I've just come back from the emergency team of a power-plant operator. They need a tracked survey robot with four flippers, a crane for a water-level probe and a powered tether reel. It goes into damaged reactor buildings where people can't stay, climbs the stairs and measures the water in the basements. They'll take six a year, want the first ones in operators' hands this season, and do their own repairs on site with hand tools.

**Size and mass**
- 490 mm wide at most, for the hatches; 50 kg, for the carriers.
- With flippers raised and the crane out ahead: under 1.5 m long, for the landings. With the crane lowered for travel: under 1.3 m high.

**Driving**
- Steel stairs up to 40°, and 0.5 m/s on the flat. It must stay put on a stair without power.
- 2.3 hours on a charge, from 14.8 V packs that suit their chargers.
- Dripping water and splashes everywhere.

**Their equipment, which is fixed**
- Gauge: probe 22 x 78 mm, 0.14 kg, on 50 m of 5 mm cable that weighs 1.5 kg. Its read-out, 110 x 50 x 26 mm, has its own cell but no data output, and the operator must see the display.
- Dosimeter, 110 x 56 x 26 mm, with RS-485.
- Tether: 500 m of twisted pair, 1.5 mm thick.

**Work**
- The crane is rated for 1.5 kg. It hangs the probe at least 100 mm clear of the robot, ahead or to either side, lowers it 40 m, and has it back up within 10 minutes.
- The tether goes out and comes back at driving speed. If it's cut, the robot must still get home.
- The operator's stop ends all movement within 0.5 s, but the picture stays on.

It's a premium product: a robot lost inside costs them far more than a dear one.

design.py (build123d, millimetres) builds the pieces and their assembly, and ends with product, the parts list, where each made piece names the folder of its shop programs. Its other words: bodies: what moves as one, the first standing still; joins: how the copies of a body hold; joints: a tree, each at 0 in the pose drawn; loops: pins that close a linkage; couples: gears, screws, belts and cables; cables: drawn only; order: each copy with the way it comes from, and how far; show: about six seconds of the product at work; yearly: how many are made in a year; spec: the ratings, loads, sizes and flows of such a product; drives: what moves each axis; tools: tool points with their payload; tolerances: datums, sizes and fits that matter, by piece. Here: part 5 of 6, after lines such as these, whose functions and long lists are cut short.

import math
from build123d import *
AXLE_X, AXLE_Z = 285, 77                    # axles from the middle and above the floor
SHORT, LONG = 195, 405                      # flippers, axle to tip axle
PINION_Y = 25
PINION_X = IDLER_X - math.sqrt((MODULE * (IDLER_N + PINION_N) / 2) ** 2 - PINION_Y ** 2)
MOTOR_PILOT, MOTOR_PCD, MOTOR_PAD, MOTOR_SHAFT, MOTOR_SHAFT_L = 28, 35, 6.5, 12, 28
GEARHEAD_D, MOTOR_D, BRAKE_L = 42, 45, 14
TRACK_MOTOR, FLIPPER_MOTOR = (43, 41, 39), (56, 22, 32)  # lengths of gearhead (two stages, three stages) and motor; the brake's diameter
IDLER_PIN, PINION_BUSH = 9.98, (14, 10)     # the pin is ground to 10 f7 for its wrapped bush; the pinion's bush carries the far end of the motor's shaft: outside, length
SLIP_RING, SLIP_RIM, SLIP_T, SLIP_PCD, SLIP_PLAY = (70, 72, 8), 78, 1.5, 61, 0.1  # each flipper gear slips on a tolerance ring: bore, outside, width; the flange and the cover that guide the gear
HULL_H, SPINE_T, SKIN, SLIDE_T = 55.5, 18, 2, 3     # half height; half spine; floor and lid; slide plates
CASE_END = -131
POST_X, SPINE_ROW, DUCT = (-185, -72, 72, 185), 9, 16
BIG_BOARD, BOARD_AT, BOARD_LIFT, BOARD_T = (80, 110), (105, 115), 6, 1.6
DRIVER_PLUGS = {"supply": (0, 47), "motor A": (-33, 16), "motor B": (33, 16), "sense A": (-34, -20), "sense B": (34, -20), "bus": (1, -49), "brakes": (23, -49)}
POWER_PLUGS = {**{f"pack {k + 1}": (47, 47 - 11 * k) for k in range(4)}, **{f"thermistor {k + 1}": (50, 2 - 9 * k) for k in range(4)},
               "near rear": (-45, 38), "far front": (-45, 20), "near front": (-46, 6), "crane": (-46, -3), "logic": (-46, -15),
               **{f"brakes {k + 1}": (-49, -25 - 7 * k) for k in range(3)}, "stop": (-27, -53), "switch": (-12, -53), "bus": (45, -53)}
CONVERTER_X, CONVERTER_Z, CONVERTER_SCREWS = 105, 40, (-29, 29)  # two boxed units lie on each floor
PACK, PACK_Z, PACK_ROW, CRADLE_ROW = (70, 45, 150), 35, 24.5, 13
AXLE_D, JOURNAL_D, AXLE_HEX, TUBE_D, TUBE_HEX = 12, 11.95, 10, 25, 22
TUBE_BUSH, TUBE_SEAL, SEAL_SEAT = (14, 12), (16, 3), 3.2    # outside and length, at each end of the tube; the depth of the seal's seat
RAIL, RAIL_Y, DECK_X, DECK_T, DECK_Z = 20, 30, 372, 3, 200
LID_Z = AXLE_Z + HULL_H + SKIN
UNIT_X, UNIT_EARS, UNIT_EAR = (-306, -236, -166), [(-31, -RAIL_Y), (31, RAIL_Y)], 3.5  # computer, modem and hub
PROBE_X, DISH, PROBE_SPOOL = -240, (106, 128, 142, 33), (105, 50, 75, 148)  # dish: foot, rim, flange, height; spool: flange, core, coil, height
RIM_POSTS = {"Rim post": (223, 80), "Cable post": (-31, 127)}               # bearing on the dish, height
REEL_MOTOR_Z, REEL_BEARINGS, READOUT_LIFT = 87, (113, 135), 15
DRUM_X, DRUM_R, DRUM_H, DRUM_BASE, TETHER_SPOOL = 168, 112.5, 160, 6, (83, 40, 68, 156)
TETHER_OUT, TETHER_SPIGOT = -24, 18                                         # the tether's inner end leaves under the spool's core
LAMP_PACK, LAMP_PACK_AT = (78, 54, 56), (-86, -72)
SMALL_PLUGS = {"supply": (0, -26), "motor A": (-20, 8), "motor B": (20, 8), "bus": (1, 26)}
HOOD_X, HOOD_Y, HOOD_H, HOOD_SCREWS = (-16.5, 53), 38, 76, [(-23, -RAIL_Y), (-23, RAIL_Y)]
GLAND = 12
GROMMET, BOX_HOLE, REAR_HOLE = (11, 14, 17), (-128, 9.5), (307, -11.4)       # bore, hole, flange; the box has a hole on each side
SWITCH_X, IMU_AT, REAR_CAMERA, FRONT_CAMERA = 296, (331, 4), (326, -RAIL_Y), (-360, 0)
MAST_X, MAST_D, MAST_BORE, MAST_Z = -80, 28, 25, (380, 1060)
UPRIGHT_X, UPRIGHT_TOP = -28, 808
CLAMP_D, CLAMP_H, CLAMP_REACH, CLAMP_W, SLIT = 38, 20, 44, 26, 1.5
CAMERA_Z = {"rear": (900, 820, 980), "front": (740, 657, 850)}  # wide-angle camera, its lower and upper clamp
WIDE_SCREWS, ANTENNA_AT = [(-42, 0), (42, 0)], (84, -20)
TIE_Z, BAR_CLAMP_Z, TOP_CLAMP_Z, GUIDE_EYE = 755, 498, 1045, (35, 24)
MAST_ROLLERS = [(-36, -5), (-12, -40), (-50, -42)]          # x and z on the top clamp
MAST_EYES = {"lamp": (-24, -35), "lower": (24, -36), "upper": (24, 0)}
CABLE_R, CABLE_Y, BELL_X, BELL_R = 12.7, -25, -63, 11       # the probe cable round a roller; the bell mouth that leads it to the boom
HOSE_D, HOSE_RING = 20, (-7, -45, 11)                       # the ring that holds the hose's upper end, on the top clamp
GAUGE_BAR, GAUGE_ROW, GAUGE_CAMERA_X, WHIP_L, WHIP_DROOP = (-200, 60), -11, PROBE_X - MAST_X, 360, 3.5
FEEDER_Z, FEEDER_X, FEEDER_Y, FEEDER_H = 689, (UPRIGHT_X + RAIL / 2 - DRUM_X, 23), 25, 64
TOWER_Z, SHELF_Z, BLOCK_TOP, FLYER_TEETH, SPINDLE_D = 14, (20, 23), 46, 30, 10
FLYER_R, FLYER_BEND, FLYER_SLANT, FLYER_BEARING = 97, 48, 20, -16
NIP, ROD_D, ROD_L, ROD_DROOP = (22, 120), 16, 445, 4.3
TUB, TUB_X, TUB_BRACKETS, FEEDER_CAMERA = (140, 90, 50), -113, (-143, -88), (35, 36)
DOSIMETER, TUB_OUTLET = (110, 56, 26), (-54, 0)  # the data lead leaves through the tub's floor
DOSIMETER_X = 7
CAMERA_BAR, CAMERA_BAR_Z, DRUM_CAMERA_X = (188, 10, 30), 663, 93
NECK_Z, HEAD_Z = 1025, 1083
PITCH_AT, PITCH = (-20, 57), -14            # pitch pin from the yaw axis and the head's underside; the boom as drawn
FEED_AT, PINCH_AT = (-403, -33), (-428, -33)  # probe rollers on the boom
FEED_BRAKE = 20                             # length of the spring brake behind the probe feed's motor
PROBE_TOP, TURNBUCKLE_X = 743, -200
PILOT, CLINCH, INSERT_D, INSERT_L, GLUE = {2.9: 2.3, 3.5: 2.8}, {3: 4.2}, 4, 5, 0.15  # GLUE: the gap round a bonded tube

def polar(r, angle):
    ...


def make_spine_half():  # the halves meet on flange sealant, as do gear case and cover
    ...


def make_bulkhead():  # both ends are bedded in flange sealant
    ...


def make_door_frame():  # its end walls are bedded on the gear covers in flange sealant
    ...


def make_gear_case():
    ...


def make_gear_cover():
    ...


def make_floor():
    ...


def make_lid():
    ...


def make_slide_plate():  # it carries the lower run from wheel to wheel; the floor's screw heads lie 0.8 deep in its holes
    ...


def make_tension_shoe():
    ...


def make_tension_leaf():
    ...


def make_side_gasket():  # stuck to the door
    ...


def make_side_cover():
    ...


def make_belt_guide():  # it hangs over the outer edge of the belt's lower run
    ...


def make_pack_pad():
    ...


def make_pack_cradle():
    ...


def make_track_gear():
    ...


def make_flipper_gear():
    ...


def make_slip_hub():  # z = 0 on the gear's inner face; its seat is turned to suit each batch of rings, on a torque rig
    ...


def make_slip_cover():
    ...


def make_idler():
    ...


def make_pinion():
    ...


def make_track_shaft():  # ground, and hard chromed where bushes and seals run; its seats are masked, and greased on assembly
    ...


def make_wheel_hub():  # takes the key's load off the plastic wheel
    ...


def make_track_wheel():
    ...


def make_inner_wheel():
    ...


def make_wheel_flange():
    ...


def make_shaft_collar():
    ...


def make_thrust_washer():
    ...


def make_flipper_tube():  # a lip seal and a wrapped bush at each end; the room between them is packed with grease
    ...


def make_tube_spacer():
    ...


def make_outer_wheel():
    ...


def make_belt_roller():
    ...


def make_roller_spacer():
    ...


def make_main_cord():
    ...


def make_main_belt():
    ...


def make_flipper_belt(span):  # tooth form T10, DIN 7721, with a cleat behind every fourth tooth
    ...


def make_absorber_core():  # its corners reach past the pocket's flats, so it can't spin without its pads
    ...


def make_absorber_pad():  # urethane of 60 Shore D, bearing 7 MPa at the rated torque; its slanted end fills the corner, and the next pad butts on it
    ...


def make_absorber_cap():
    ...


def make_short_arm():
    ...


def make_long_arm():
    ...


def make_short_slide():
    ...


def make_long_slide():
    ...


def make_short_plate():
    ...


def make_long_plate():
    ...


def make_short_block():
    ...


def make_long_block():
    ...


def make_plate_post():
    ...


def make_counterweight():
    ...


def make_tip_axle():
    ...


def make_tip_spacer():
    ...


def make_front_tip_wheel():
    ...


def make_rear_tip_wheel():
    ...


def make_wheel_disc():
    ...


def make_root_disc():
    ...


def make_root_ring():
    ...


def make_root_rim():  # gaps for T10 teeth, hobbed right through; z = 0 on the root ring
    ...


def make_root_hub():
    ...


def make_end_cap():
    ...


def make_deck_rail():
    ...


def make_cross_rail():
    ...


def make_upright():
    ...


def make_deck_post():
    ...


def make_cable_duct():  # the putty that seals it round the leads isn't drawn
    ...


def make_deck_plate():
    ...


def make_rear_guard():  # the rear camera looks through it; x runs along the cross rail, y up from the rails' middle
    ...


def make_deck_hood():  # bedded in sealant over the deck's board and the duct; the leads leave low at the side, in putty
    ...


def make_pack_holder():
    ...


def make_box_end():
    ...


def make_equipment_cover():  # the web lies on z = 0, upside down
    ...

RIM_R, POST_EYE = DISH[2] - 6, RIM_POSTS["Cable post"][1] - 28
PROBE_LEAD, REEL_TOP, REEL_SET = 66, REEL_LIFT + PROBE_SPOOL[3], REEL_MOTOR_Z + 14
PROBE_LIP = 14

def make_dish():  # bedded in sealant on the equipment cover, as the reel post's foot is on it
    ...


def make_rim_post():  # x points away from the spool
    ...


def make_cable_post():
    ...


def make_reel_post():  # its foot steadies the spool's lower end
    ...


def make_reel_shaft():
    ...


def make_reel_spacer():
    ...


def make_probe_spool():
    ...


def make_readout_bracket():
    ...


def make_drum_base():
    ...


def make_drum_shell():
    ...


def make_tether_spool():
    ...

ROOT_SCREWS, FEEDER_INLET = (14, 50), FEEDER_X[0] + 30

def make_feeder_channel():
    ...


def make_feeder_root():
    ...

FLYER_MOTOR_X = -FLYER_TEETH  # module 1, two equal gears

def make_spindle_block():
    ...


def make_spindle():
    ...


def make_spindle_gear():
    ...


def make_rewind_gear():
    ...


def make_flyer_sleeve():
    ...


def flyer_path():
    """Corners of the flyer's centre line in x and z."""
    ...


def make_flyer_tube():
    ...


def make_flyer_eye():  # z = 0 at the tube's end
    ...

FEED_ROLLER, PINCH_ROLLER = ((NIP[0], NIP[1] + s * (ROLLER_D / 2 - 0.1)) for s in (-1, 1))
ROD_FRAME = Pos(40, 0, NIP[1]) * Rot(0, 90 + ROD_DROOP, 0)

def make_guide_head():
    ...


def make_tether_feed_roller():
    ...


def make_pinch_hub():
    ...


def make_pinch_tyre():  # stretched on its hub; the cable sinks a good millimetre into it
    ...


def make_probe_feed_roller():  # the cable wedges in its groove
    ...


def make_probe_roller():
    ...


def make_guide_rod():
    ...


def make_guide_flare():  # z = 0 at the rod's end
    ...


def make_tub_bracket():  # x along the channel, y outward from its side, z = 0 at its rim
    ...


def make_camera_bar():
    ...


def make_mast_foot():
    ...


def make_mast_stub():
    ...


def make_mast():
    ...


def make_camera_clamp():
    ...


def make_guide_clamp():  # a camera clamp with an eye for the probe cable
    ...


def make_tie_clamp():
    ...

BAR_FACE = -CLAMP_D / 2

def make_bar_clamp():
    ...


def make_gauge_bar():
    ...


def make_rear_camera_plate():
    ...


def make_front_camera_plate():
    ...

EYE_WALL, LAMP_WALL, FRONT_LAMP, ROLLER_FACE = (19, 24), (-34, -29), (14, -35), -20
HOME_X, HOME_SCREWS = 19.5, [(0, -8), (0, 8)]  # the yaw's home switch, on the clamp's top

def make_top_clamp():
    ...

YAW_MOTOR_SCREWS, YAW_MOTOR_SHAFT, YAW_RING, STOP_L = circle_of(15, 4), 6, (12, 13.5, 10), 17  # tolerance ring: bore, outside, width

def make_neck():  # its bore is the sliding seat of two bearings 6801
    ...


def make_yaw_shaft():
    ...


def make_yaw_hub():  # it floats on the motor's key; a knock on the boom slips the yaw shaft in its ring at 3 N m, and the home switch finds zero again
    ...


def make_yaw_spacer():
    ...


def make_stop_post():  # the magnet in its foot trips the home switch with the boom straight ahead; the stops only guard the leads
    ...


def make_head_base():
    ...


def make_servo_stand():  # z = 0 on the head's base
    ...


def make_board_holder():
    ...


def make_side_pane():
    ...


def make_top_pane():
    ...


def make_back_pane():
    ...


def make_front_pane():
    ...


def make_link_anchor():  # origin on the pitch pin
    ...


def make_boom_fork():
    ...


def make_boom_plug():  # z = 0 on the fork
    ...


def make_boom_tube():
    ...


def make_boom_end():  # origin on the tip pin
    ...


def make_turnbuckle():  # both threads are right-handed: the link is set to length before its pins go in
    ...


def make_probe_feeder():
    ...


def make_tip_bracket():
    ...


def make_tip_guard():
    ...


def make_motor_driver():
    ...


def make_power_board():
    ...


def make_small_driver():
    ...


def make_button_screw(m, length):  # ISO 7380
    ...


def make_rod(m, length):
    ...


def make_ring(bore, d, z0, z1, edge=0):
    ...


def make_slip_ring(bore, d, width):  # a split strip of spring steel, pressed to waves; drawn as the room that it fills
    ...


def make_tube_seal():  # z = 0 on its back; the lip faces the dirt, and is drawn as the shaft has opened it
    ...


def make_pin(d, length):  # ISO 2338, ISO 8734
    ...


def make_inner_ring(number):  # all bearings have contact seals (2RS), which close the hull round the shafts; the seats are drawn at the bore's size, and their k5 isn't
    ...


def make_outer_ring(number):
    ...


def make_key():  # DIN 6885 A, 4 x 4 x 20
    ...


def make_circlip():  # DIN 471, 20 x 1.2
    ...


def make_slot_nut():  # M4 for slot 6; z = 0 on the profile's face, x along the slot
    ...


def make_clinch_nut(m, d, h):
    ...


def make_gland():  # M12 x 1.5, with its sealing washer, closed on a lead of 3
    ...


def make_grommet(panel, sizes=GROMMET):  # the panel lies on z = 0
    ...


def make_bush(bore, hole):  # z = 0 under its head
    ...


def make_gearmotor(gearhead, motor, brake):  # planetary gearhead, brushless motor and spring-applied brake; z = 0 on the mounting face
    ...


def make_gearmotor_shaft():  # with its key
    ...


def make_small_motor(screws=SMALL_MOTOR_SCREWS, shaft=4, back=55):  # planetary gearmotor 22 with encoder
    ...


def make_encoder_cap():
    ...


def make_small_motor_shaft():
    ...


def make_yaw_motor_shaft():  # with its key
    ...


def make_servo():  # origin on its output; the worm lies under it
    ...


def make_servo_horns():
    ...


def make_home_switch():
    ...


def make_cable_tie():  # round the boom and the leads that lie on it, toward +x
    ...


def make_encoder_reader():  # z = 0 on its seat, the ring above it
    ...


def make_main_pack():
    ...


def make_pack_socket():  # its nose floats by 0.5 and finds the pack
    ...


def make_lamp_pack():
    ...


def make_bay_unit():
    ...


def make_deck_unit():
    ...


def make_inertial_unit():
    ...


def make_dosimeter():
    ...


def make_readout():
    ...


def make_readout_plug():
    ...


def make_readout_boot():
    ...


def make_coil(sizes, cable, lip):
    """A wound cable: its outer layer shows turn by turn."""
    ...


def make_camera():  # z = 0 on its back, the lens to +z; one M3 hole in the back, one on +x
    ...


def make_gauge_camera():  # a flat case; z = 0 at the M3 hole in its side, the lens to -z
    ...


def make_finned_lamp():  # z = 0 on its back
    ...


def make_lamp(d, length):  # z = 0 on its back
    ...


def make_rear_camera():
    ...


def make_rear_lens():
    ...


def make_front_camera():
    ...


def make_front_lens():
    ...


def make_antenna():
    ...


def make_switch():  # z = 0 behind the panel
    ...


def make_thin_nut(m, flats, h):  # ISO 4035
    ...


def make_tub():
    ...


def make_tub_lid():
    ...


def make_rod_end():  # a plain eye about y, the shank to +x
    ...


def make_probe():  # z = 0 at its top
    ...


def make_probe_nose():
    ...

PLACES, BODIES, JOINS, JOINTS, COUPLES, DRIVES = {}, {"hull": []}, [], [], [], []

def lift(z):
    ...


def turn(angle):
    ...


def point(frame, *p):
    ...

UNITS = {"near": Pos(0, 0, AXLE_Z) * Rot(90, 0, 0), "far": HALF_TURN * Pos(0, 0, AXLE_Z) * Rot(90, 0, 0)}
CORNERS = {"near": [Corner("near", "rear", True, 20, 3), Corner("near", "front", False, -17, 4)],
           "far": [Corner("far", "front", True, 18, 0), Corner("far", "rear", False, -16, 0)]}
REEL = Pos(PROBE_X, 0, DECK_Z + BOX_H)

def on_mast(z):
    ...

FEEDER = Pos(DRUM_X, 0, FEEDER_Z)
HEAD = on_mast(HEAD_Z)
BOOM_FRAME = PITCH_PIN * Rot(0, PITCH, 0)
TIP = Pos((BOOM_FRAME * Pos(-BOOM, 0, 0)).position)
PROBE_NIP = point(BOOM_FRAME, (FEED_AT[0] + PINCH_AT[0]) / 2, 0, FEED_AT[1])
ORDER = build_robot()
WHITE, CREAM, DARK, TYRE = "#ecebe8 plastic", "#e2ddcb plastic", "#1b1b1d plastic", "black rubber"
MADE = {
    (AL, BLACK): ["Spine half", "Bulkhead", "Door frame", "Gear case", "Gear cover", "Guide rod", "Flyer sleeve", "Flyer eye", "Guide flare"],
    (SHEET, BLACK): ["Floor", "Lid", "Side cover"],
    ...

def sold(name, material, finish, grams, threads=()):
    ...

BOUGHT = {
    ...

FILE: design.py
    "Probe coil": sold("probe cable 5 mm, 50 m, wound", "PVC", TYRE, 1500),
    "Tether coil": sold("twisted-pair tether cable 1.5 mm, 500 m, wound", "PVC", "#b9b4a4 rubber", 1900),
    "Dosimeter": sold("dosimeter with its own cell and an RS-485 output", "ABS", "#8fa0b8 plastic", 170),
    "Tub": sold("storage box 140 x 90 x 50 with snap lid", "PC", "clear", 40),
    "Tub lid": {**sold("storage box lid 140 x 90", "PP", "clear", 17), "flexible": True},
}
STANDARDS = {"Cap screw": "ISO4762", "Button screw": "ISO7380", "Flat screw": "ISO10642", "Set screw": "ISO4026", "Tapping screw": "TAPPING", "Standoff": "STANDOFF", "Insert": "INSERT", "Clinch nut": "CLINCH"}
BOUGHT.update({name: {"bought": name.split(",")[0].replace(kind, standard), **({"finish": "stainless steel"} if "screw" in kind else {})} for name in PLACES for kind, standard in STANDARDS.items() if name.startswith(kind)})
PIECES = {name: {"folder": "root_disc" if name.endswith("root disc") else name.lower().replace(" ", "_"), "material": material, "finish": finish}
          for (material, finish), names in MADE.items() for name in names} | BOUGHT

# ================================================================ cables
# Supply rails
#   14.8 V, 56 A with every drive at its rating, 92 A with every drive at its peak: four 5.7 Ah packs, each with its breaker, plug into sockets and
#       stand in parallel on the power board (XT30 plugs, 14 and 23 A each). The main switch feeds the coils of its five relays; after a trip the
#       board closes them again in 2 s. Its controller reports the packs' voltage and their four thermistors on the bus; the drivers report their currents.
#   14.8 V, 18 A rated and 35 A peak (track 14.7 and 30, flipper 3.4 and 5.1) to the near rear and to the far front driver: each has its own 35 A relay,
#       a 30 A fuse, XT60 plugs and cores of 2.5 mm2
#   14.8 V through the third drive relay: 7 A rated and 10 A peak to the near front driver (fuse 15 A), 6 A to the crane converter (fuse 10 A)
#   14.8 V, 0.8 A to the two brakes of each driver, through the brake relay and a fuse of 1.5 A for each lead; no motor can feed this rail
#   14.8 V, 3.5 A through the logic relay (fuse 5 A) to the two other converters
#   12 V, 6 A from the crane converter (near, rear): three small drivers and the pitch servo
#   12 V, 2.5 A from the near front converter: modem, hub (PoE to both wide-angle cameras), small cameras
#   5 V, 3 A from the far converter: computer, inertial unit
#   14.8 V, 1 A from the lamp pack: both 7 W lamps, through the hose; its plug is their switch
# The stop button is on the console, whose safety transmitter sends a coded heartbeat by tether or radio, whichever is up. The stop receiver holds
#   two contacts shut while it comes, one in the feed and one in the return of the coils of the three drive relays and the brake relay. The button,
#   the loss of both links or a hung computer opens them in 0.2 s: all twelve drives lose their power and all seven brakes fall in, six of them whatever the drivers do.
#   The probe feed's brake hangs on the near head driver's 12 V, which a running cable may feed through the motor: how soon it closes is to be tested.
#   Computer and cameras stay on. The firmware isn't part of this design.
# The tether's inner end goes down through the standing spool to the modem, and the antenna's coaxial lead through the hose to the radio in it.
# The bus alone has plugs of seven poles, the last for its screen, so its leads fit no motor's or sensor's socket.
# Drivers, on one CAN bus that runs both ways from the computer; a motor lead holds the phases, a sense lead Hall sensors, thermistor and brake
#   near rear driver: near track and near rear flipper, with its encoder     far front driver: far track and far front flipper, with its encoder
#   near front driver: near front and far rear flipper, with their encoders  deck driver: rewind motor and tether feed, with their encoders
#   far head driver: yaw motor and probe reel, with their encoders           near head driver: probe feed with its encoder and brake; tip lamp and home switch
#   the pitch servo has a driver of its own, on a short bus lead from the near head driver; each small camera has a lead for 12 V and video to the hub
# The gauge's read-out and the dosimeter have cells of their own; the first is read by camera, the second has a data lead to the computer.
# Each lead has several cores and is drawn as one cable
# The leads of mast and head run in the hose, and are drawn up to its ends; the yaw motor's first goes down inside the mast.
CABLES = []


def lead(d, *way, finish=TYRE):
    """A cable through points on the hull, or through (body, point); it runs on smoothly at each."""
    way = [(p[0], Vector(*p[1])) if isinstance(p[0], str) else ("hull", Vector(*p)) for p in way]
    runs = [b - a for (_, a), (_, b) in zip(way, way[1:])]
    CABLES.append({"d": d, "finish": finish, "through": [[body, [round(v, 2) for v in p], [round(v, 3) for v in (before + after).normalized()]]
                                                         for (body, p), before, after in zip(way, runs[:1] + runs, runs + runs[-1:])]})


def within(frame, *points, body=None):
    return [(body, point(frame, *p)) if body else point(frame, *p) for p in points]


def plug(board, at, rise=9, body=None):
    """Into a board's plug from above."""
    kind, k = board.rsplit("-", 1)
    return within(PLACES[kind][int(k) - 1], (*at, BOARD_T + 6 + rise), (*at, BOARD_T + 6), body=body)


NEAR, FAR, RED, VIOLET, TETHER = UNITS["near"], UNITS["far"], "#a02020 rubber", "#4a2a70 rubber", "#b9b4a4 rubber"
NEAR_FRONT, NEAR_REAR, FAR_FRONT, POWER = "Motor driver-1", "Motor driver-2", "Motor driver-3", "Power board-1"
DECK_DRIVER, FAR_DRIVER, NEAR_DRIVER = "Small driver-1", "Small driver-2", "Small driver-3"
MOTOR_SIDE = AXLE_X + PINION_X - MOTOR_D / 2


def window(e, y, dx=0):
    """From the near unit through a window of the spine into the far unit."""
    return [(e * 110 + dx, v, AXLE_Z + y) for v in (-26, 0, 26)]


def wire_hull():
    for unit, board in ((NEAR, NEAR_REAR), (FAR, FAR_FRONT)):
        for d, z, kind in ((5, 88, "motor B"), (3, 97, "sense B")):
            lead(d, *within(unit, (MOTOR_SIDE, PINION_Y, z), (MOTOR_SIDE - 14, PINION_Y - 4, z)), *plug(board, DRIVER_PLUGS[kind], 20))
        for d, z, kind in ((4, 54, "motor A"), (3, 46, "sense A")):
            lead(d, *within(unit, (MOTOR_SIDE, -PINION_Y, z), (MOTOR_SIDE - 15, -PINION_Y + 4, z + 2), (100, -10, z + 22)), *plug(board, DRIVER_PLUGS[kind], 14))
    for d, z, h, kind in ((4, 54, 18, "motor"), (3, 46, 14, "sense")):
        lead(d, *within(NEAR, (-MOTOR_SIDE, PINION_Y, z), (-MOTOR_SIDE + 15, PINION_Y - 2, z + 4)), *plug(NEAR_FRONT, DRIVER_PLUGS[kind + " A"], 25))
        lead(d, *within(FAR, (-MOTOR_SIDE, PINION_Y, z), (-MOTOR_SIDE + 20, PINION_Y - 4, z)), (118, 20, AXLE_Z + h), (100, 0, AXLE_Z + h), (0, 0, AXLE_Z + h), (-92, 0, AXLE_Z + h),
             (-104, -24, AXLE_Z + h), *plug(NEAR_FRONT, DRIVER_PLUGS[kind + " B"], 25))
    for side, corners in CORNERS.items():
        for corner, board, kind in zip(corners, (NEAR_REAR, NEAR_FRONT) if side == "near" else (FAR_FRONT, NEAR_FRONT), ("sense A", "sense A" if side == "near" else "sense B")):
            across = [(125, 70, AXLE_Z - 8), (112, 24, AXLE_Z + 6), (96, 0, AXLE_Z + 8), (0, 0, AXLE_Z + 8), (-92, 0, AXLE_Z + 8), (-100, -24, AXLE_Z + 8)] if corner.name == "far rear" else []
            lead(3, *within(UNITS[side] * corner.frame, (-28, 12, 149.5), (-50, 18, 150), (-100, 20, 150), (CASE_END + 4, 20, 150), (CASE_END - 10, 20, 150)), *across, *plug(board, DRIVER_PLUGS[kind], 14))
    for k, (unit, e, s) in enumerate([(FAR, -1, 1), (FAR, -1, -1), (NEAR, 1, 1), (NEAR, 1, -1)]):
        y = s * PACK_ROW
        across = [(80, -29, AXLE_Z + y * 0.8), (96, -16, AXLE_Z + s * 12), (98, 0, AXLE_Z + s * 12), (96, 26, AXLE_Z + s * 10)] if unit is NEAR else within(FAR, (-62, y * 0.8, 40))
        socket = lambda up: within(unit, *[(e * x, y + up, PACK_Z - 3.5) for x in (12, 28, 44)])
        lead(5, *socket(0), *across, *plug(POWER, POWER_PLUGS[f"pack {k + 1}"], 16), finish=RED)
        lead(3, *socket(2), *[(u, v, w + 4) for u, v, w in across], *plug(POWER, POWER_PLUGS[f"thermistor {k + 1}"], 19 + 3 * k))
    feed = lambda outlet: plug(POWER, POWER_PLUGS[outlet], 26)[::-1]
    along = lambda z: [(118, 22, z), (100, 0, z), (0, 0, z), (-100, 0, z)]
    for k, (outlet, board, way) in enumerate((("near rear", NEAR_REAR, window(1, -14, 14)[::-1]), ("near front", NEAR_FRONT, [*along(AXLE_Z - 10), (-118, -22, AXLE_Z - 10)]),
                                              ("far front", FAR_FRONT, [*along(AXLE_Z - 2), (-118, 22, AXLE_Z - 2)]))):
        lead(6, *feed(outlet), *way, *plug(board, DRIVER_PLUGS["supply"], 14), finish=RED)
        lead(2, *feed(f"brakes {k + 1}"), *[(x, y, z + 4) for x, y, z in way], *plug(board, DRIVER_PLUGS["brakes"], 25))
    unit_top = lambda unit, e, dx: within(unit, (e * CONVERTER_X + dx, -HULL_H + 25, CONVERTER_Z), (e * CONVERTER_X + dx, -HULL_H + 13, CONVERTER_Z))
    lead(3, *feed("logic"), *along(AXLE_Z - 17), (-116, 22, AXLE_Z - 17), *unit_top(FAR, 1, 15), finish=RED)
    lead(3, *feed("logic"), *along(AXLE_Z - 20), (-116, -22, AXLE_Z - 20), *unit_top(NEAR, -1, -15), finish=RED)
    lead(3, *feed("crane"), *window(1, -20, 6)[::-1], *unit_top(NEAR, 1, 15), finish=RED)
    lead(3, *feed("stop"), *unit_top(FAR, -1, -15))
    bus = lambda board: plug(board, DRIVER_PLUGS["bus"], 25)
    lead(3, *bus(NEAR_FRONT)[::-1], *window(-1, 19, -16), *bus(FAR_FRONT), finish=VIOLET)
    lead(3, *bus(NEAR_REAR)[::-1], (112, -22, AXLE_Z + 20), (96, -4, AXLE_Z + 21), (0, -4, AXLE_Z + 24), (-96, -4, AXLE_Z + 21), (-112, -22, AXLE_Z + 20), *bus(NEAR_FRONT), finish=VIOLET)

    lead(3, *bus(NEAR_REAR)[::-1], *window(1, -19, -14), *unit_top(FAR, -1, 15), finish=VIOLET)
    lead(3, *unit_top(FAR, -1, 8)[::-1], *plug(POWER, POWER_PLUGS["bus"], 30), finish=VIOLET)

    def up_duct(e, side, x, y):
        return [(e * 100, side * 22, AXLE_Z + 14), (e * 86, side * 5, AXLE_Z + 18), (e * 25, y, AXLE_Z + 30), (x, y, AXLE_Z + 48), (x, y, LID_Z + 10), (x, y, 172)]

    lead(3, *unit_top(NEAR, -1, 15)[::-1], *up_duct(-1, -1, -4, -4), *to_box(-1, -4, 185), hub_face(-6), finish=RED)
    lead(3, *unit_top(FAR, 1, -15)[::-1], *up_duct(-1, 1, 0, 4), *to_box(-1, 2, 185), *over_units(-1, 0, -20), finish=RED)
    lead(3, *unit_top(NEAR, 1, -15)[::-1], *up_duct(1, -1, 1, -1), (-5.5, -4, DECK_Z + 8), (6, -16, DECK_Z + 30), *plug(DECK_DRIVER, SMALL_PLUGS["supply"]), finish=RED)
    lead(3, *bus(FAR_FRONT)[::-1], *up_duct(-1, 1, -5, 2), (-5.5, 2, DECK_Z + 8), (4, 12, DECK_Z + 28), *plug(DECK_DRIVER, SMALL_PLUGS["bus"]), finish=VIOLET)
    lead(3, *plug(POWER, POWER_PLUGS["switch"], 25)[::-1], *up_duct(1, 1, 4, -3), (16, -3, 185), (POST_X[-1], 0, 184), (SWITCH_X - 25, 0, 182), (SWITCH_X - 4.7, 0, DECK_Z - DECK_T - 13))


def box_hole(side):
    """Up through one of the equipment box's grommets."""
    x, y = BOX_HOLE
    return [(x + 1, side * y, DECK_Z - 7), (x, side * y, DECK_Z + 8)]


def to_box(side, y, z):
    """From the duct, between the rails, into the equipment box."""
    return [(-16, y, z), (-60, y, z - 1), (-108, side * 7, 183), *box_hole(side)]


def hub_face(y):
    return UNIT_X[2] + 27, y, DECK_Z + 22


def over_units(side, unit, y):
    """From a grommet over the units in the box, and down into one of them."""
    return [(BOX_HOLE[0] - 2, side * BOX_HOLE[1], DECK_Z + 36), (-155, side * 12, DECK_Z + 46), (UNIT_X[unit] + 20, y, DECK_Z + 46), (UNIT_X[unit], y, DECK_Z + 36)]


def up_deck(y):
    """From between the rails up the duct, past the deck driver's edge."""
    return [(-13, y, 185), (-4, y, DECK_Z - 3), (-7, y, DECK_Z + 10)]


def out_of_hood(x, z):
    return [(x, -28, DECK_Z + z), (x, -45, DECK_Z + z + 2)]


def up_to_hose():
    return [(-20, -70, DECK_Z + 46), (-46, -80, DECK_Z + 84), (-66, -86, DECK_Z + 100)]


def into_hose(d, *way, y, z, **words):
    lead(d, *way, *up_deck(y)[:2], (-8, y - 5, DECK_Z + 12), *out_of_hood(-7, z), *up_to_hose(), **words)


def wire_deck():
    for a, b in zip(UNIT_X, UNIT_X[1:]):
        lead(4, (a + 27, -8, DECK_Z + 18), (b - 27, -8, DECK_Z + 18))
    from_box = lambda side, y, z: to_box(side, y, z)[:0:-1]
    lead(3, hub_face(8), *from_box(1, 4, 183), (-18, 4, 182), (18, 4, 182), (POST_X[-1], 4, 183), (SWITCH_X - 10, -10, 183), (REAR_HOLE[0] - 1, REAR_HOLE[1], DECK_Z - 7), (*REAR_HOLE, DECK_Z + 6), (IMU_AT[0] - 14, IMU_AT[1] - 12, DECK_Z + 14))
    lead(2, (IMU_AT[0] - 14, IMU_AT[1] - 14, DECK_Z + 16), (SWITCH_X + 10, -18, DECK_Z + 22), (SWITCH_X + 10, -28, DECK_Z + 16), (REAR_CAMERA[0] - 8, REAR_CAMERA[1] + 4, DECK_Z + 14), finish="#c8b030 rubber")
    lead(2, hub_face(-14), *box_hole(-1)[::-1], (-150, -5, 185), (POST_X[0], 0, 186), (-DECK_X + 10, 6, 186), (-DECK_X - 5, 14, 194), (-DECK_X + 1, 16, DECK_Z + 8), (FRONT_CAMERA[0], 11, DECK_Z + 11))
    spigot, inner = DRUM_X + TETHER_OUT, DECK_Z + DRUM_BASE + 10
    lead(1.5, (DRUM_X - TETHER_SPOOL[1] - 1, 0, inner), (spigot - 9, 0, inner), (spigot - 1, 0, inner - 7), (spigot, 0, DECK_Z - 3), (spigot - 10, 1, 186), (POST_X[2], 1, 181), (18, 1, 181),
         *to_box(1, 1, 181), *over_units(1, 1, 24), finish=TETHER)
    lead(3, *plug(DECK_DRIVER, SMALL_PLUGS["supply"], 14)[::-1], (2, -22, DECK_Z + 30), *out_of_hood(-4, 28), *up_to_hose(), finish=RED)  # 12 V on to the head
    lead(3, *over_units(1, 0, 14)[::-1], *from_box(1, 6, 188), *up_deck(5), (2, 16, DECK_Z + 30), *plug(DECK_DRIVER, SMALL_PLUGS["bus"]), finish=VIOLET)
    into_hose(3, *over_units(1, 0, 20)[::-1], *from_box(1, 5, 186), y=2, z=24, finish=VIOLET)                         # the bus to the head
    into_hose(5, hub_face(-8), *from_box(-1, -1, 185), y=0, z=19)                                                     # the cameras: 12 V, video and network
    into_hose(2.5, *over_units(1, 1, 12)[::-1], *from_box(1, 2, 187), y=-1, z=9)                                      # the antenna
    into_hose(2, (MAST_X, 0, NECK_Z - 55), (MAST_X, 0, 600), (MAST_X - 2, 0, DECK_Z + 14), (MAST_X - 3, 0, DECK_Z - 6), (-66, -3, 184), y=-3, z=15)  # yaw motor
    into_hose(3, *within(REEL, (0, 0, REEL_MOTOR_Z - 55), (0, 0, -8), (14, 2, -18)), *over_units(1, 0, 0)[1::-1], *from_box(1, 3, 184), y=-2, z=13)  # probe reel

    up_upright = lambda x, y, z: [*out_of_hood(x, z), (x - 2, -50, DECK_Z + 52), (x - 7, -40, DECK_Z + HOOD_H + 12), (-13, y - 10, 330), (-13, y, 400), (-13, y, 610)]
    inlet, cap = FEEDER_INLET, SHELF_Z[1] + 59
    lead(3, *plug(DECK_DRIVER, SMALL_PLUGS["motor A"], 10)[::-1], (1, -8, DECK_Z + 31), *up_upright(0, -2, 26), (-10, -2, 645),
         *within(FEEDER, (inlet - 2, -2, -12), (inlet, -2, 8), (inlet + 25, -8, 38), (-62, -16, 48), (-41, -18, 60), (-37, -20, cap - 7), (FLYER_MOTOR_X - 3, -10.6, cap)), finish=VIOLET)
    lead(3, *plug(DECK_DRIVER, SMALL_PLUGS["motor B"], 14)[::-1], (20, -6, DECK_Z + 34), *up_upright(0, 3, 22), (-10, 3, 645),
         *within(FEEDER, (inlet - 2, 2, -12), (inlet, 2, 10), (inlet + 25, 10, 44), (-60, 16, 52), (-37, 17, 62), (-27, 25, 77), (-8, 60, 98), (FEED_ROLLER[0] - 4, 76, FEED_ROLLER[1]), (FEED_ROLLER[0], 65, FEED_ROLLER[1])), finish=VIOLET)
    outlet, floor = TUB_X + TUB_OUTLET[0], FEEDER_H + SKIN
    lead(3, *within(FEEDER, (TUB_X + DOSIMETER_X - DOSIMETER[0] / 2, 0, floor + 16), (outlet + 2, 0, floor + 12), (outlet, 0, floor + 3), (outlet, 0, floor - 2), (outlet + 4, 4, floor - 9), (outlet + 9, 6, floor - 20), (inlet - 1, 3, 24), (inlet - 3, 3, 6), (inlet - 3, 3, -10)),
         (-10, 6, 645), *up_upright(-4, 6, 6)[::-1], (-7, -9, DECK_Z + 7), *up_deck(1)[1::-1], *to_box(-1, -6, 188)[1:], *over_units(-1, 0, -10))  # the dosimeter's data
    u, v = FEEDER_CAMERA
    for y, z, start in ((-7, 9, [(UPRIGHT_X - 10 + DRUM_CAMERA_X - 11, -15, CAMERA_BAR_Z - 22), (10, -10, CAMERA_BAR_Z - 26)]),
                        (7, 12, [*within(FEEDER, (u, 34, v - 11), (u - 6, 34, v - 17), (10, 34, 19), (-40, 29, 16), (-135, 28, 6)), (2, 16, 662)])):
        lead(2, *start, *up_upright(-2, y, z)[::-1], (-7, -9, DECK_Z + 9), *up_deck(-1)[1::-1], *to_box(1, 7, 189)[1:], hub_face(12 + y / 2))


def wire_mast():
    px, py = LAMP_PACK_AT
    ring = within(on_mast(TOP_CLAMP_Z) * Pos(HOSE_RING), (0, 0, -8), (0, 0, 12))
    lead(HOSE_D, (px, py - 7, DECK_Z + LAMP_PACK[2]), (px + 2, py - 16, 286), (-40, -78, 326), (-14, -52, 379), (-17, -44, 430), (-40, -45, 501), (-98, -43, 594), (-146, -55, 688), (-156, -57, 762),
         (-134, -45, 865), (-104, -46, 965), (-90, -46, 1025), *ring, finish="#d8d5c8 plastic")  # the hose, slit along its length; drawn without its corrugation
    mouth = [ring[-1], (-74, -44, HEAD_Z - 5), (-50, -34, HEAD_Z - 12)]
    head = lambda *points: within(HEAD, *points, body="yaw")
    into_head = lambda y: head((34, y, -9), (43, y, 4))
    socket = lambda board, name: plug(board, SMALL_PLUGS[name], 8, "yaw")
    for board, y in ((FAR_DRIVER, 8), (NEAR_DRIVER, -8)):
        lead(3, *mouth, *into_head(y), *socket(board, "supply"), finish=RED)
    lead(3, *mouth, *into_head(11), *head((42, 22, 22), (36, 25, 52)), *socket(FAR_DRIVER, "bus"), finish=VIOLET)
    lead(3, *socket(FAR_DRIVER, "bus")[::-1], *head((38, 0, 68)), *socket(NEAR_DRIVER, "bus"), finish=VIOLET)
    lead(2, *mouth, *into_head(14), *head((34, 27, 24), (22, 38, 45)), socket(FAR_DRIVER, "motor A")[1])
    lead(2, *mouth, *into_head(17), *head((38, 28, 24), (40, 38, 45)), socket(FAR_DRIVER, "motor B")[1])
    lead(3, *mouth, *into_head(0), *head((46, 0, PITCH_AT[1] - 33)), finish=RED)
    lead(3, *socket(NEAR_DRIVER, "bus")[::-1], *head((38, -25, 64), (43, -16, 56), (44, -11.3, 51.3)), finish=VIOLET)  # on to the pitch servo
    crown = on_mast(TOP_CLAMP_Z)
    lead(2, *within(crown, (HOME_X + 4, 0, 17), (36, -8, 16), (44, -18, 24)), *head((46, -16, 4), (36, -27, 24), (22, -38, 45)), socket(NEAR_DRIVER, "motor B")[1])
    for y, z in (MAST_EYES["lower"], MAST_EYES["upper"]):
        lead(2, *within(crown, (EYE_WALL[1] + 6, y + 11, z), (30, y + 21, z + 6), (32, y + 18, 18), (31, 0, 22), (24, -22, 24)), mouth[0])
    (y, z), gap = MAST_EYES["lamp"], 1.5  # the lamps' leads come out behind the first fin
    lead(2, *within(crown, (EYE_WALL[1] + gap, y - 8, z), (EYE_WALL[1] + gap, y - 22, z + 2), (24, y - 27, z + 20), (16, -46, 14)), mouth[0])
    y, z = FRONT_LAMP
    lead(2, *within(crown, (LAMP_WALL[0] - gap, y, z + 8), (LAMP_WALL[0] - gap, y, z + 23), (-38, y - 4, 8), (-37, -4, 22), (-22, -26, 25)), mouth[0])
    rear, front = CAMERA_Z["rear"][0], CAMERA_Z["front"][0]
    lead(5, (-24, 63, rear), (-20, 84, rear - 40), (-10, 92, rear - 75), (-30, 60, rear - 102), (-56, 26, rear - 102), (-104, 22, rear - 104), (-118, -14, rear - 100), (-143, -45, rear - 90))
    lead(2.5, *within(on_mast(rear + ANTENNA_AT[1]), (CLAMP_REACH, ANTENNA_AT[0], 0), (32, 78, -2), (4, 30, -4), (-24, 8, -4), (-38, -18, -2), (-47, -38, 0)))
    lead(5, (MAST_X - CLAMP_REACH - 3, 0, front), (MAST_X - 30, -4, front + 4), (MAST_X - 26, -20, front + 40), (-114, -38, front + 76), (-136, -43, front + 94))
    lead(2, (PROBE_X - BAR_FACE, -8, BAR_CLAMP_Z + GAUGE_ROW - 2), (-200, -12, BAR_CLAMP_Z - 11), (-125, -15, BAR_CLAMP_Z - 6), (-102, -32, 540), (-88, -38, 572))
    boom = lambda *points: within(BOOM_FRAME, *points, body="pitch")
    out_of_head = lambda dz: [*head((9, -26, 37 + dz), (-2.5, -21.5, 34 + dz), (-14, -21, 32 + dz)), *boom((-50, -17, -14 + dz), (-100, -12.6, 4 + dz), (-125, -12.6, 4 + dz), (-340, -12.6, 4 + dz))]
    to_tip = lambda dz: boom((-385, -14, 12 + dz), (-425, -14, 11 + dz))
    lead(2, socket(NEAR_DRIVER, "motor A")[1], *head((40, -39, 48), (24, -31, 40)), *out_of_head(-2), *boom((-356, -6, 13), (-370, 12, 10), (-384, 40 + FEED_BRAKE, -12), (FEED_AT[0] + 8, 72 + FEED_BRAKE, -27), (FEED_AT[0] + 1, 74 + FEED_BRAKE, FEED_AT[1]), (FEED_AT[0], 65 + FEED_BRAKE, FEED_AT[1])))
    lead(2, socket(NEAR_DRIVER, "motor B")[1], *head((20, -39, 47), (20, -29, 41)), *out_of_head(2), *to_tip(2), *within(TIP, (-10, -17, 6), (-26, -17, -2), (-33, -10, -3), (-37, -3, -3), body="tip"))
    lead(2, *mouth, *into_head(-12), *head((34, -25, 22), (22, -27, 35)), *out_of_head(0), *to_tip(0), *within(TIP, (-8, -18, 4), (-19, -24, -8), (-19, -19, -16), body="tip"))


def wind_reels():
    post, (x, z) = REEL * turn(RIM_POSTS["Cable post"][0]) * Pos(RIM_R, 0, DISH[3] + POST_EYE), MAST_ROLLERS[-1]
    eyes = [(MAST_X - GUIDE_EYE[0], -GUIDE_EYE[1], h + s * CLAMP_H) for h in CAMERA_Z["front"][1:] for s in (-1, 1)]
    wrap = [(x + u, CABLE_Y, z + v) for u, v in (polar(CABLE_R, a) for a in (0, 45, 90))]
    rollers = within(on_mast(TOP_CLAMP_Z), (x + CABLE_R, CABLE_Y, z - 20), *wrap, *[(BELL_X - u, CABLE_Y, z + CABLE_R) for u in (0, BELL_R + 5)])
    feed = within(BOOM_FRAME, (-250, -10, -50), (FEED_AT[0] + 34, 0, FEED_AT[1] + 11), (FEED_AT[0] + 14, 0, FEED_AT[1] + 12), (FEED_AT[0], 0, FEED_AT[1] + 12), body="pitch")
    lead(5, (PROBE_X, -PROBE_SPOOL[2], 350), (PROBE_X + 25, -PROBE_SPOOL[2] - 4, 359), *within(post, (-22, -4, -8), (-5, 0, 0), (6, 0, 0), (22, 0, 14)), (-104, -66, 470), (-113, -31, 590), *eyes, *rollers, *feed, ("pitch", PROBE_NIP))
    lead(5, *within(REEL * lift(REEL_TOP), (48, 0, READOUT_LIFT + 10), (60, 0, READOUT_LIFT + 6), (PROBE_LEAD, 0, 4), (PROBE_LEAD, 0, -15), body="probe reel"))
    lead(5, ("pitch", PROBE_NIP), ("probe", (PROBE_NIP[0], 0, PROBE_TOP)))
    flyer, (top, knee, elbow, end) = FEEDER * turn(FLYER_BEARING), flyer_path()
    lead(1.5, *within(flyer, (TETHER_SPOOL[2], -12, end[1] - 44), (end[0] - 8, 0, end[1] - 40), (end[0], 0, end[1] - 26), (end[0], 0, elbow[1] - 9), (end[0] - 3, 0, elbow[1] + 8), (3, 0, knee[1] - 8),
                      (0, 0, knee[1] + 9), (0, 0, top[1]), body="rewind"), finish=TETHER)
    lead(1.5, *within(FEEDER, (0, 0, top[1]), (0, 0, BLOCK_TOP + 10), (4, 0, BLOCK_TOP + 40), (NIP[0] - 11, 0, NIP[1] - 6), (NIP[0], 0, NIP[1])),
         *within(FEEDER * ROD_FRAME, (0, 0, 4), (0, 0, 40), (0, 0, ROD_L + 14)), (705, 0, 760), (745, 0, 620), (735, 0, 470), (830, 0, 290), (880, 0, 110), (1000, 0, 1), (1100, 0, 0.75), finish=TETHER)


wire_hull()
wire_deck()
wire_mast()
wind_reels()


def copies(name, piece):
    return [place * piece for place in PLACES[name]]


if __name__ == "__main__":
    assembly = Compound(children=[
        *copies("Spine half", make_spine_half()),  # Spine half
        *copies("Pinion", make_pinion()),  # Pinion
        *copies("Idler", make_idler()),  # Idler
        *copies("Bulkhead", make_bulkhead()),  # Bulkhead
        *copies("Track shaft", make_track_shaft()),  # Track shaft
        *copies("Wheel hub", make_wheel_hub()),  # Wheel hub
        *copies("Track wheel", make_track_wheel()),  # Track wheel
        *copies("Inner wheel", make_inner_wheel()),  # Inner wheel
        *copies("Wheel flange", make_wheel_flange()),  # Wheel flange
        *copies("Shaft collar", make_shaft_collar()),  # Shaft collar
        *copies("Thrust washer", make_thrust_washer()),  # Thrust washer
        *copies("Track gear", make_track_gear()),  # Track gear
        *copies("Gear case", make_gear_case()),  # Gear case
        *copies("Flipper tube", make_flipper_tube()),  # Flipper tube
        *copies("Flipper gear", make_flipper_gear()),  # Flipper gear
        *copies("Slip hub", make_slip_hub()),  # Slip hub
        *copies("Slip cover", make_slip_cover()),  # Slip cover
        *copies("Gear cover", make_gear_cover()),  # Gear cover
        *copies("Pack cradle", make_pack_cradle()),  # Pack cradle
        *copies("Floor", make_floor()),  # Floor
        *copies("Motor driver", make_motor_driver()),  # Motor driver
        *copies("Door frame", make_door_frame()),  # Door frame
        *copies("Slide plate", make_slide_plate()),  # Slide plate
        *copies("Lid", make_lid()),  # Lid
        *copies("Tension shoe", make_tension_shoe()),  # Tension shoe
        *copies("Tension leaf", make_tension_leaf()),  # Tension leaf
        *copies("Main belt", make_main_belt()),  # Main belt
        *copies("Roller spacer", make_roller_spacer()),  # Roller spacer
        *copies("Belt roller", make_belt_roller()),  # Belt roller
        *copies("Tube spacer", make_tube_spacer()),  # Tube spacer
        *copies("Outer wheel", make_outer_wheel()),  # Outer wheel
        *copies("Side gasket", make_side_gasket()),  # Side gasket
        *copies("Side cover", make_side_cover()),  # Side cover
        *copies("Pack pad", make_pack_pad()),  # Pack pad
        *copies("Belt guide", make_belt_guide()),  # Belt guide
        *copies("Power board", make_power_board()),  # Power board
        *copies("Short arm", make_short_arm()),  # Short arm
        *copies("Absorber core", make_absorber_core()),  # Absorber core
        *copies("Absorber pad", make_absorber_pad()),  # Absorber pad
        *copies("Absorber cap", make_absorber_cap()),  # Absorber cap
        *copies("Short slide", make_short_slide()),  # Short slide
        *copies("Plate post", make_plate_post()),  # Plate post
        *copies("Tip axle", make_tip_axle()),  # Tip axle
        *copies("Rear tip wheel", make_rear_tip_wheel()),  # Rear tip wheel
        *copies("Wheel disc", make_wheel_disc()),  # Wheel disc
        *copies("Tip spacer", make_tip_spacer()),  # Tip spacer
        *copies("Rear root disc", make_root_disc()),  # Rear root disc
        *copies("Root ring", make_root_ring()),  # Root ring
        *copies("Root rim", make_root_rim()),  # Root rim
        *copies("Root hub", make_root_hub()),  # Root hub
        *copies("Short plate", make_short_plate()),  # Short plate
        *copies("Short block", make_short_block()),  # Short block
        *copies("End cap", make_end_cap()),  # End cap
        *copies("Long arm", make_long_arm()),  # Long arm
        *copies("Long slide", make_long_slide()),  # Long slide
        *copies("Counterweight", make_counterweight()),  # Counterweight
        *copies("Front tip wheel", make_front_tip_wheel()),  # Front tip wheel
        *copies("Front root disc", make_root_disc()),  # Front root disc
        *copies("Long plate", make_long_plate()),  # Long plate
        *copies("Long block", make_long_block()),  # Long block
        *copies("Cable duct", make_cable_duct()),  # Cable duct
        *copies("Deck plate", make_deck_plate()),  # Deck plate
        *copies("Box end", make_box_end()),  # Box end
        *copies("Upright", make_upright()),  # Upright
        *copies("Deck rail", make_deck_rail()),  # Deck rail
        *copies("Cross rail", make_cross_rail()),  # Cross rail
        *copies("Rear guard", make_rear_guard()),  # Rear guard
        *copies("Deck post", make_deck_post()),  # Deck post
        *copies("Small driver", make_small_driver()),  # Small driver
        *copies("Deck hood", make_deck_hood()),  # Deck hood
        *copies("Equipment cover", make_equipment_cover()),  # Equipment cover
        *copies("Mast foot", make_mast_foot()),  # Mast foot
        *copies("Pack holder", make_pack_holder()),  # Pack holder
        *copies("Dish", make_dish()),  # Dish
        *copies("Rim post", make_rim_post()),  # Rim post
        *copies("Cable post", make_cable_post()),  # Cable post

        *copies("Reel post", make_reel_post()),  # Reel post
        *copies("Reel spacer", make_reel_spacer()),  # Reel spacer
        *copies("Reel shaft", make_reel_shaft()),  # Reel shaft
        *copies("Probe spool", make_probe_spool()),  # Probe spool
        *copies("Readout bracket", make_readout_bracket()),  # Readout bracket
        *copies("Drum base", make_drum_base()),  # Drum base
        *copies("Drum shell", make_drum_shell()),  # Drum shell
        *copies("Tether spool", make_tether_spool()),  # Tether spool
        *copies("Mast stub", make_mast_stub()),  # Mast stub
        *copies("Mast", make_mast()),  # Mast
        *copies("Bar clamp", make_bar_clamp()),  # Bar clamp
        *copies("Gauge bar", make_gauge_bar()),  # Gauge bar
        *copies("Camera clamp", make_camera_clamp()),  # Camera clamp
        *copies("Guide clamp", make_guide_clamp()),  # Guide clamp
        *copies("Tie clamp", make_tie_clamp()),  # Tie clamp
        *copies("Front camera plate", make_front_camera_plate()),  # Front camera plate
        *copies("Rear camera plate", make_rear_camera_plate()),  # Rear camera plate
        *copies("Top clamp", make_top_clamp()),  # Top clamp
        *copies("Probe roller", make_probe_roller()),  # Probe roller
        *copies("Camera bar", make_camera_bar()),  # Camera bar
        *copies("Feeder root", make_feeder_root()),  # Feeder root
        *copies("Spindle block", make_spindle_block()),  # Spindle block
        *copies("Rewind gear", make_rewind_gear()),  # Rewind gear
        *copies("Spindle", make_spindle()),  # Spindle
        *copies("Spindle gear", make_spindle_gear()),  # Spindle gear
        *copies("Feeder channel", make_feeder_channel()),  # Feeder channel
        *copies("Guide head", make_guide_head()),  # Guide head
        *copies("Tether feed roller", make_tether_feed_roller()),  # Tether feed roller
        *copies("Pinch hub", make_pinch_hub()),  # Pinch hub
        *copies("Pinch tyre", make_pinch_tyre()),  # Pinch tyre
        *copies("Guide rod", make_guide_rod()),  # Guide rod
        *copies("Guide flare", make_guide_flare()),  # Guide flare
        *copies("Tub bracket", make_tub_bracket()),  # Tub bracket
        *copies("Flyer tube", make_flyer_tube()),  # Flyer tube
        *copies("Flyer sleeve", make_flyer_sleeve()),  # Flyer sleeve
        *copies("Flyer eye", make_flyer_eye()),  # Flyer eye
        *copies("Neck", make_neck()),  # Neck
        *copies("Yaw spacer", make_yaw_spacer()),  # Yaw spacer
        *copies("Yaw shaft", make_yaw_shaft()),  # Yaw shaft
        *copies("Yaw hub", make_yaw_hub()),  # Yaw hub
        *copies("Head base", make_head_base()),  # Head base
        *copies("Servo stand", make_servo_stand()),  # Servo stand
        *copies("Stop post", make_stop_post()),  # Stop post
        *copies("Link anchor", make_link_anchor()),  # Link anchor
        *copies("Boom fork", make_boom_fork()),  # Boom fork
        *copies("Boom plug", make_boom_plug()),  # Boom plug
        *copies("Boom tube", make_boom_tube()),  # Boom tube
        *copies("Probe feeder", make_probe_feeder()),  # Probe feeder
        *copies("Probe feed roller", make_probe_feed_roller()),  # Probe feed roller
        *copies("Boom end", make_boom_end()),  # Boom end
        *copies("Tip bracket", make_tip_bracket()),  # Tip bracket
        *copies("Tip guard", make_tip_guard()),  # Tip guard
        *copies("Turnbuckle", make_turnbuckle()),  # Turnbuckle
        *copies("Board holder", make_board_holder()),  # Board holder
        *copies("Top pane", make_top_pane()),  # Top pane
        *copies("Side pane", make_side_pane()),  # Side pane
        *copies("Back pane", make_back_pane()),  # Back pane
        *copies("Front pane", make_front_pane()),  # Front pane
        *copies("Idler pin", make_pin(IDLER_PIN, 30)),  # Idler pin
        *copies("Track gearmotor", make_gearmotor(*TRACK_MOTOR)),  # Track gearmotor
        *copies("Track gearmotor shaft", make_gearmotor_shaft()),  # Track gearmotor shaft
        *copies("Idler bush", make_ring(IDLER_PIN + 0.04, 12, 0, 10)),  # Idler bush
        *copies("Pinion bush", make_ring(MOTOR_SHAFT + 0.04, PINION_BUSH[0], 0, PINION_BUSH[1])),  # Pinion bush
        *copies("Key", make_key()),  # Key
        *copies("Gear washer", make_ring(4.3, 16, 0, 1.2)),  # Gear washer
        *copies("Flipper gearmotor", make_gearmotor(*FLIPPER_MOTOR)),  # Flipper gearmotor
        *copies("Flipper gearmotor shaft", make_gearmotor_shaft()),  # Flipper gearmotor shaft
        *copies("Cover dowel", make_pin(4, 12)),  # Cover dowel
        *copies("Tube bush", make_ring(AXLE_D + 0.02, TUBE_BUSH[0], 0, TUBE_BUSH[1])),  # Tube bush
        *copies("Tube seal", make_tube_seal()),  # Tube seal
        *copies("Gear slip ring", make_slip_ring(*SLIP_RING)),  # Gear slip ring
        *copies("Encoder ring", make_ring(TUBE_D + 0.04, 49, 0, 4.5)),  # Encoder ring
        *copies("Cable bush", make_bush(3.2, 5)),  # Cable bush
        *copies("Encoder reader", make_encoder_reader()),  # Encoder reader
        *copies("Insert M3x5", make_ring(3, INSERT_D, -INSERT_L, 0)),  # Insert M3x5
        *copies("Standoff M3x8", make_ring(3, 4.2, 0, 8)),  # Standoff M3x8
        *copies("Clinch nut M3", make_clinch_nut(3, 6.3, 1.5)),  # Clinch nut M3
        *copies("Converter", make_bay_unit()),  # Converter
        *copies("Stop receiver", make_bay_unit()),  # Stop receiver
        *copies("Main pack", make_main_pack()),  # Main pack
        *copies("Pack socket", make_pack_socket()),  # Pack socket
        *copies("Main cord", make_main_cord()),  # Main cord
        *copies("Short belt", make_flipper_belt(SHORT)),  # Short belt
        *copies("Long belt", make_flipper_belt(LONG)),  # Long belt
        *copies("Circlip", make_circlip()),  # Circlip
        *copies("Deck grommet", make_grommet(DECK_T)),  # Deck grommet
        *copies("Main switch", make_switch()),  # Main switch
        *copies("Switch nut", make_thin_nut(6, 10, 3)),  # Switch nut
        *copies("Driving camera", make_camera()),  # Driving camera
        *copies("Slot nut", make_slot_nut()),  # Slot nut
        *copies("Computer", make_deck_unit()),  # Computer
        *copies("Modem", make_deck_unit()),  # Modem
        *copies("Network hub", make_deck_unit()),  # Network hub
        *copies("Inertial unit", make_inertial_unit()),  # Inertial unit
        *copies("Lamp pack", make_lamp_pack()),  # Lamp pack
        *copies("Post grommet", make_bush(8, 10)),  # Post grommet
        *copies("Probe coil", make_coil(PROBE_SPOOL, 5, PROBE_LIP)),  # Probe coil
        *copies("Wide washer", make_ring(6.4, 18, 0, 1.6)),  # Wide washer
        *copies("Readout", make_readout()),  # Readout
        *copies("Readout plug", make_readout_plug()),  # Readout plug
        *copies("Readout boot", make_readout_boot()),  # Readout boot
        *copies("Tether coil", make_coil(TETHER_SPOOL, 4, 7)),  # Tether coil
        *copies("Whip", make_pin(4, WHIP_L)),  # Whip
        *copies("Front camera", make_front_camera()),  # Front camera
        *copies("Front lens", make_front_lens()),  # Front lens
        *copies("Rear camera", make_rear_camera()),  # Rear camera
        *copies("Rear lens", make_rear_lens()),  # Rear lens
        *copies("Antenna", make_antenna()),  # Antenna
        *copies("Antenna nut", make_thin_nut(5, 8, 2.5)),  # Antenna nut
        *copies("Lamp", make_finned_lamp()),  # Lamp
        *copies("Gauge camera", make_gauge_camera()),  # Gauge camera
        *copies("Home switch", make_home_switch()),  # Home switch
        *copies("Home magnet", make_ring(0, 6, 0, 3, 0.2)),  # Home magnet
        *copies("Rewind gearmotor", make_small_motor()),  # Rewind gearmotor
        *copies("Rewind gearmotor shaft", make_small_motor_shaft()),  # Rewind gearmotor shaft
        *copies("Rewind encoder", make_encoder_cap()),  # Rewind encoder
        *copies("Feeder dowel", make_pin(3, 10)),  # Feeder dowel
        *copies("Cable gland", make_gland()),  # Cable gland
        *copies("Gland nut", make_thin_nut(GLAND, 15, 3)),  # Gland nut
        *copies("Feeder grommet", make_grommet(SKIN)),  # Feeder grommet
        *copies("Tether gearmotor", make_small_motor()),  # Tether gearmotor
        *copies("Tether gearmotor shaft", make_small_motor_shaft()),  # Tether gearmotor shaft
        *copies("Tub", make_tub()),  # Tub
        *copies("Dosimeter", make_dosimeter()),  # Dosimeter
        *copies("Tub grommet", make_grommet(1.5, (3, 6, 9))),  # Tub grommet
        *copies("Tub lid", make_tub_lid()),  # Tub lid
        *copies("Yaw gearmotor", make_small_motor(YAW_MOTOR_SCREWS, YAW_MOTOR_SHAFT)),  # Yaw gearmotor
        *copies("Yaw gearmotor shaft", make_yaw_motor_shaft()),  # Yaw gearmotor shaft
        *copies("Yaw slip ring", make_slip_ring(*YAW_RING)),  # Yaw slip ring
        *copies("Black tie", make_cable_tie()),  # Black tie
        *copies("White tie", make_cable_tie()),  # White tie
        *copies("Pitch servo", make_servo()),  # Pitch servo
        *copies("Pitch servo horns", make_servo_horns()),  # Pitch servo horns
        *copies("Probe gearmotor", make_small_motor()),  # Probe gearmotor
        *copies("Probe gearmotor shaft", make_small_motor_shaft()),  # Probe gearmotor shaft
        *copies("Feed gearmotor", make_small_motor(back=55 + FEED_BRAKE)),  # Feed gearmotor
        *copies("Feed gearmotor shaft", make_small_motor_shaft()),  # Feed gearmotor shaft
        *copies("Tip lamp", make_lamp(20, 22)),  # Tip lamp
        *copies("Short link rod", make_rod(3, 180)),  # Short link rod
        *copies("Long link rod", make_rod(3, 230)),  # Long link rod
        *copies("Lock nut", make_thin_nut(3, 5.5, 1.5)),  # Lock nut
        *copies("Rod end", make_rod_end()),  # Rod end
        *copies("Probe", make_probe()),  # Probe
        *copies("Probe nose", make_probe_nose()),  # Probe nose
        *copies("Bearing 6005 inner ring", make_inner_ring("6005")),  # Bearing 6005 inner ring
        *copies("Bearing 6005 outer ring", make_outer_ring("6005")),  # Bearing 6005 outer ring
        *copies("Bearing 626 inner ring", make_inner_ring("626")),  # Bearing 626 inner ring
        *copies("Bearing 626 outer ring", make_outer_ring("626")),  # Bearing 626 outer ring
        *copies("Bearing 6800 inner ring", make_inner_ring("6800")),  # Bearing 6800 inner ring
        *copies("Bearing 6800 outer ring", make_outer_ring("6800")),  # Bearing 6800 outer ring
        *copies("Bearing 6801 inner ring", make_inner_ring("6801")),  # Bearing 6801 inner ring
        *copies("Bearing 6801 outer ring", make_outer_ring("6801")),  # Bearing 6801 outer ring
        *copies("Bearing 6804 inner ring", make_inner_ring("6804")),  # Bearing 6804 inner ring
        *copies("Bearing 6804 outer ring", make_outer_ring("6804")),  # Bearing 6804 outer ring
        *copies("Bearing 6900 inner ring", make_inner_ring("6900")),  # Bearing 6900 inner ring
        *copies("Bearing 6900 outer ring", make_outer_ring("6900")),  # Bearing 6900 outer ring
        *copies("Bearing 6901 inner ring", make_inner_ring("6901")),  # Bearing 6901 inner ring
        *copies("Bearing 6901 outer ring", make_outer_ring("6901")),  # Bearing 6901 outer ring
        *copies("Button screw M3x10, thread lock", make_button_screw(3, 10)),  # Button screw M3x10, thread lock
        *copies("Button screw M3x5, thread lock", make_button_screw(3, 5)),  # Button screw M3x5, thread lock
        *copies("Button screw M3x6", make_button_screw(3, 6)),  # Button screw M3x6
        *copies("Button screw M3x6, thread lock", make_button_screw(3, 6)),  # Button screw M3x6, thread lock
        *copies("Button screw M3x8", make_button_screw(3, 8)),  # Button screw M3x8
        *copies("Button screw M3x8, thread lock", make_button_screw(3, 8)),  # Button screw M3x8, thread lock
        *copies("Button screw M4x10, thread lock", make_button_screw(4, 10)),  # Button screw M4x10, thread lock
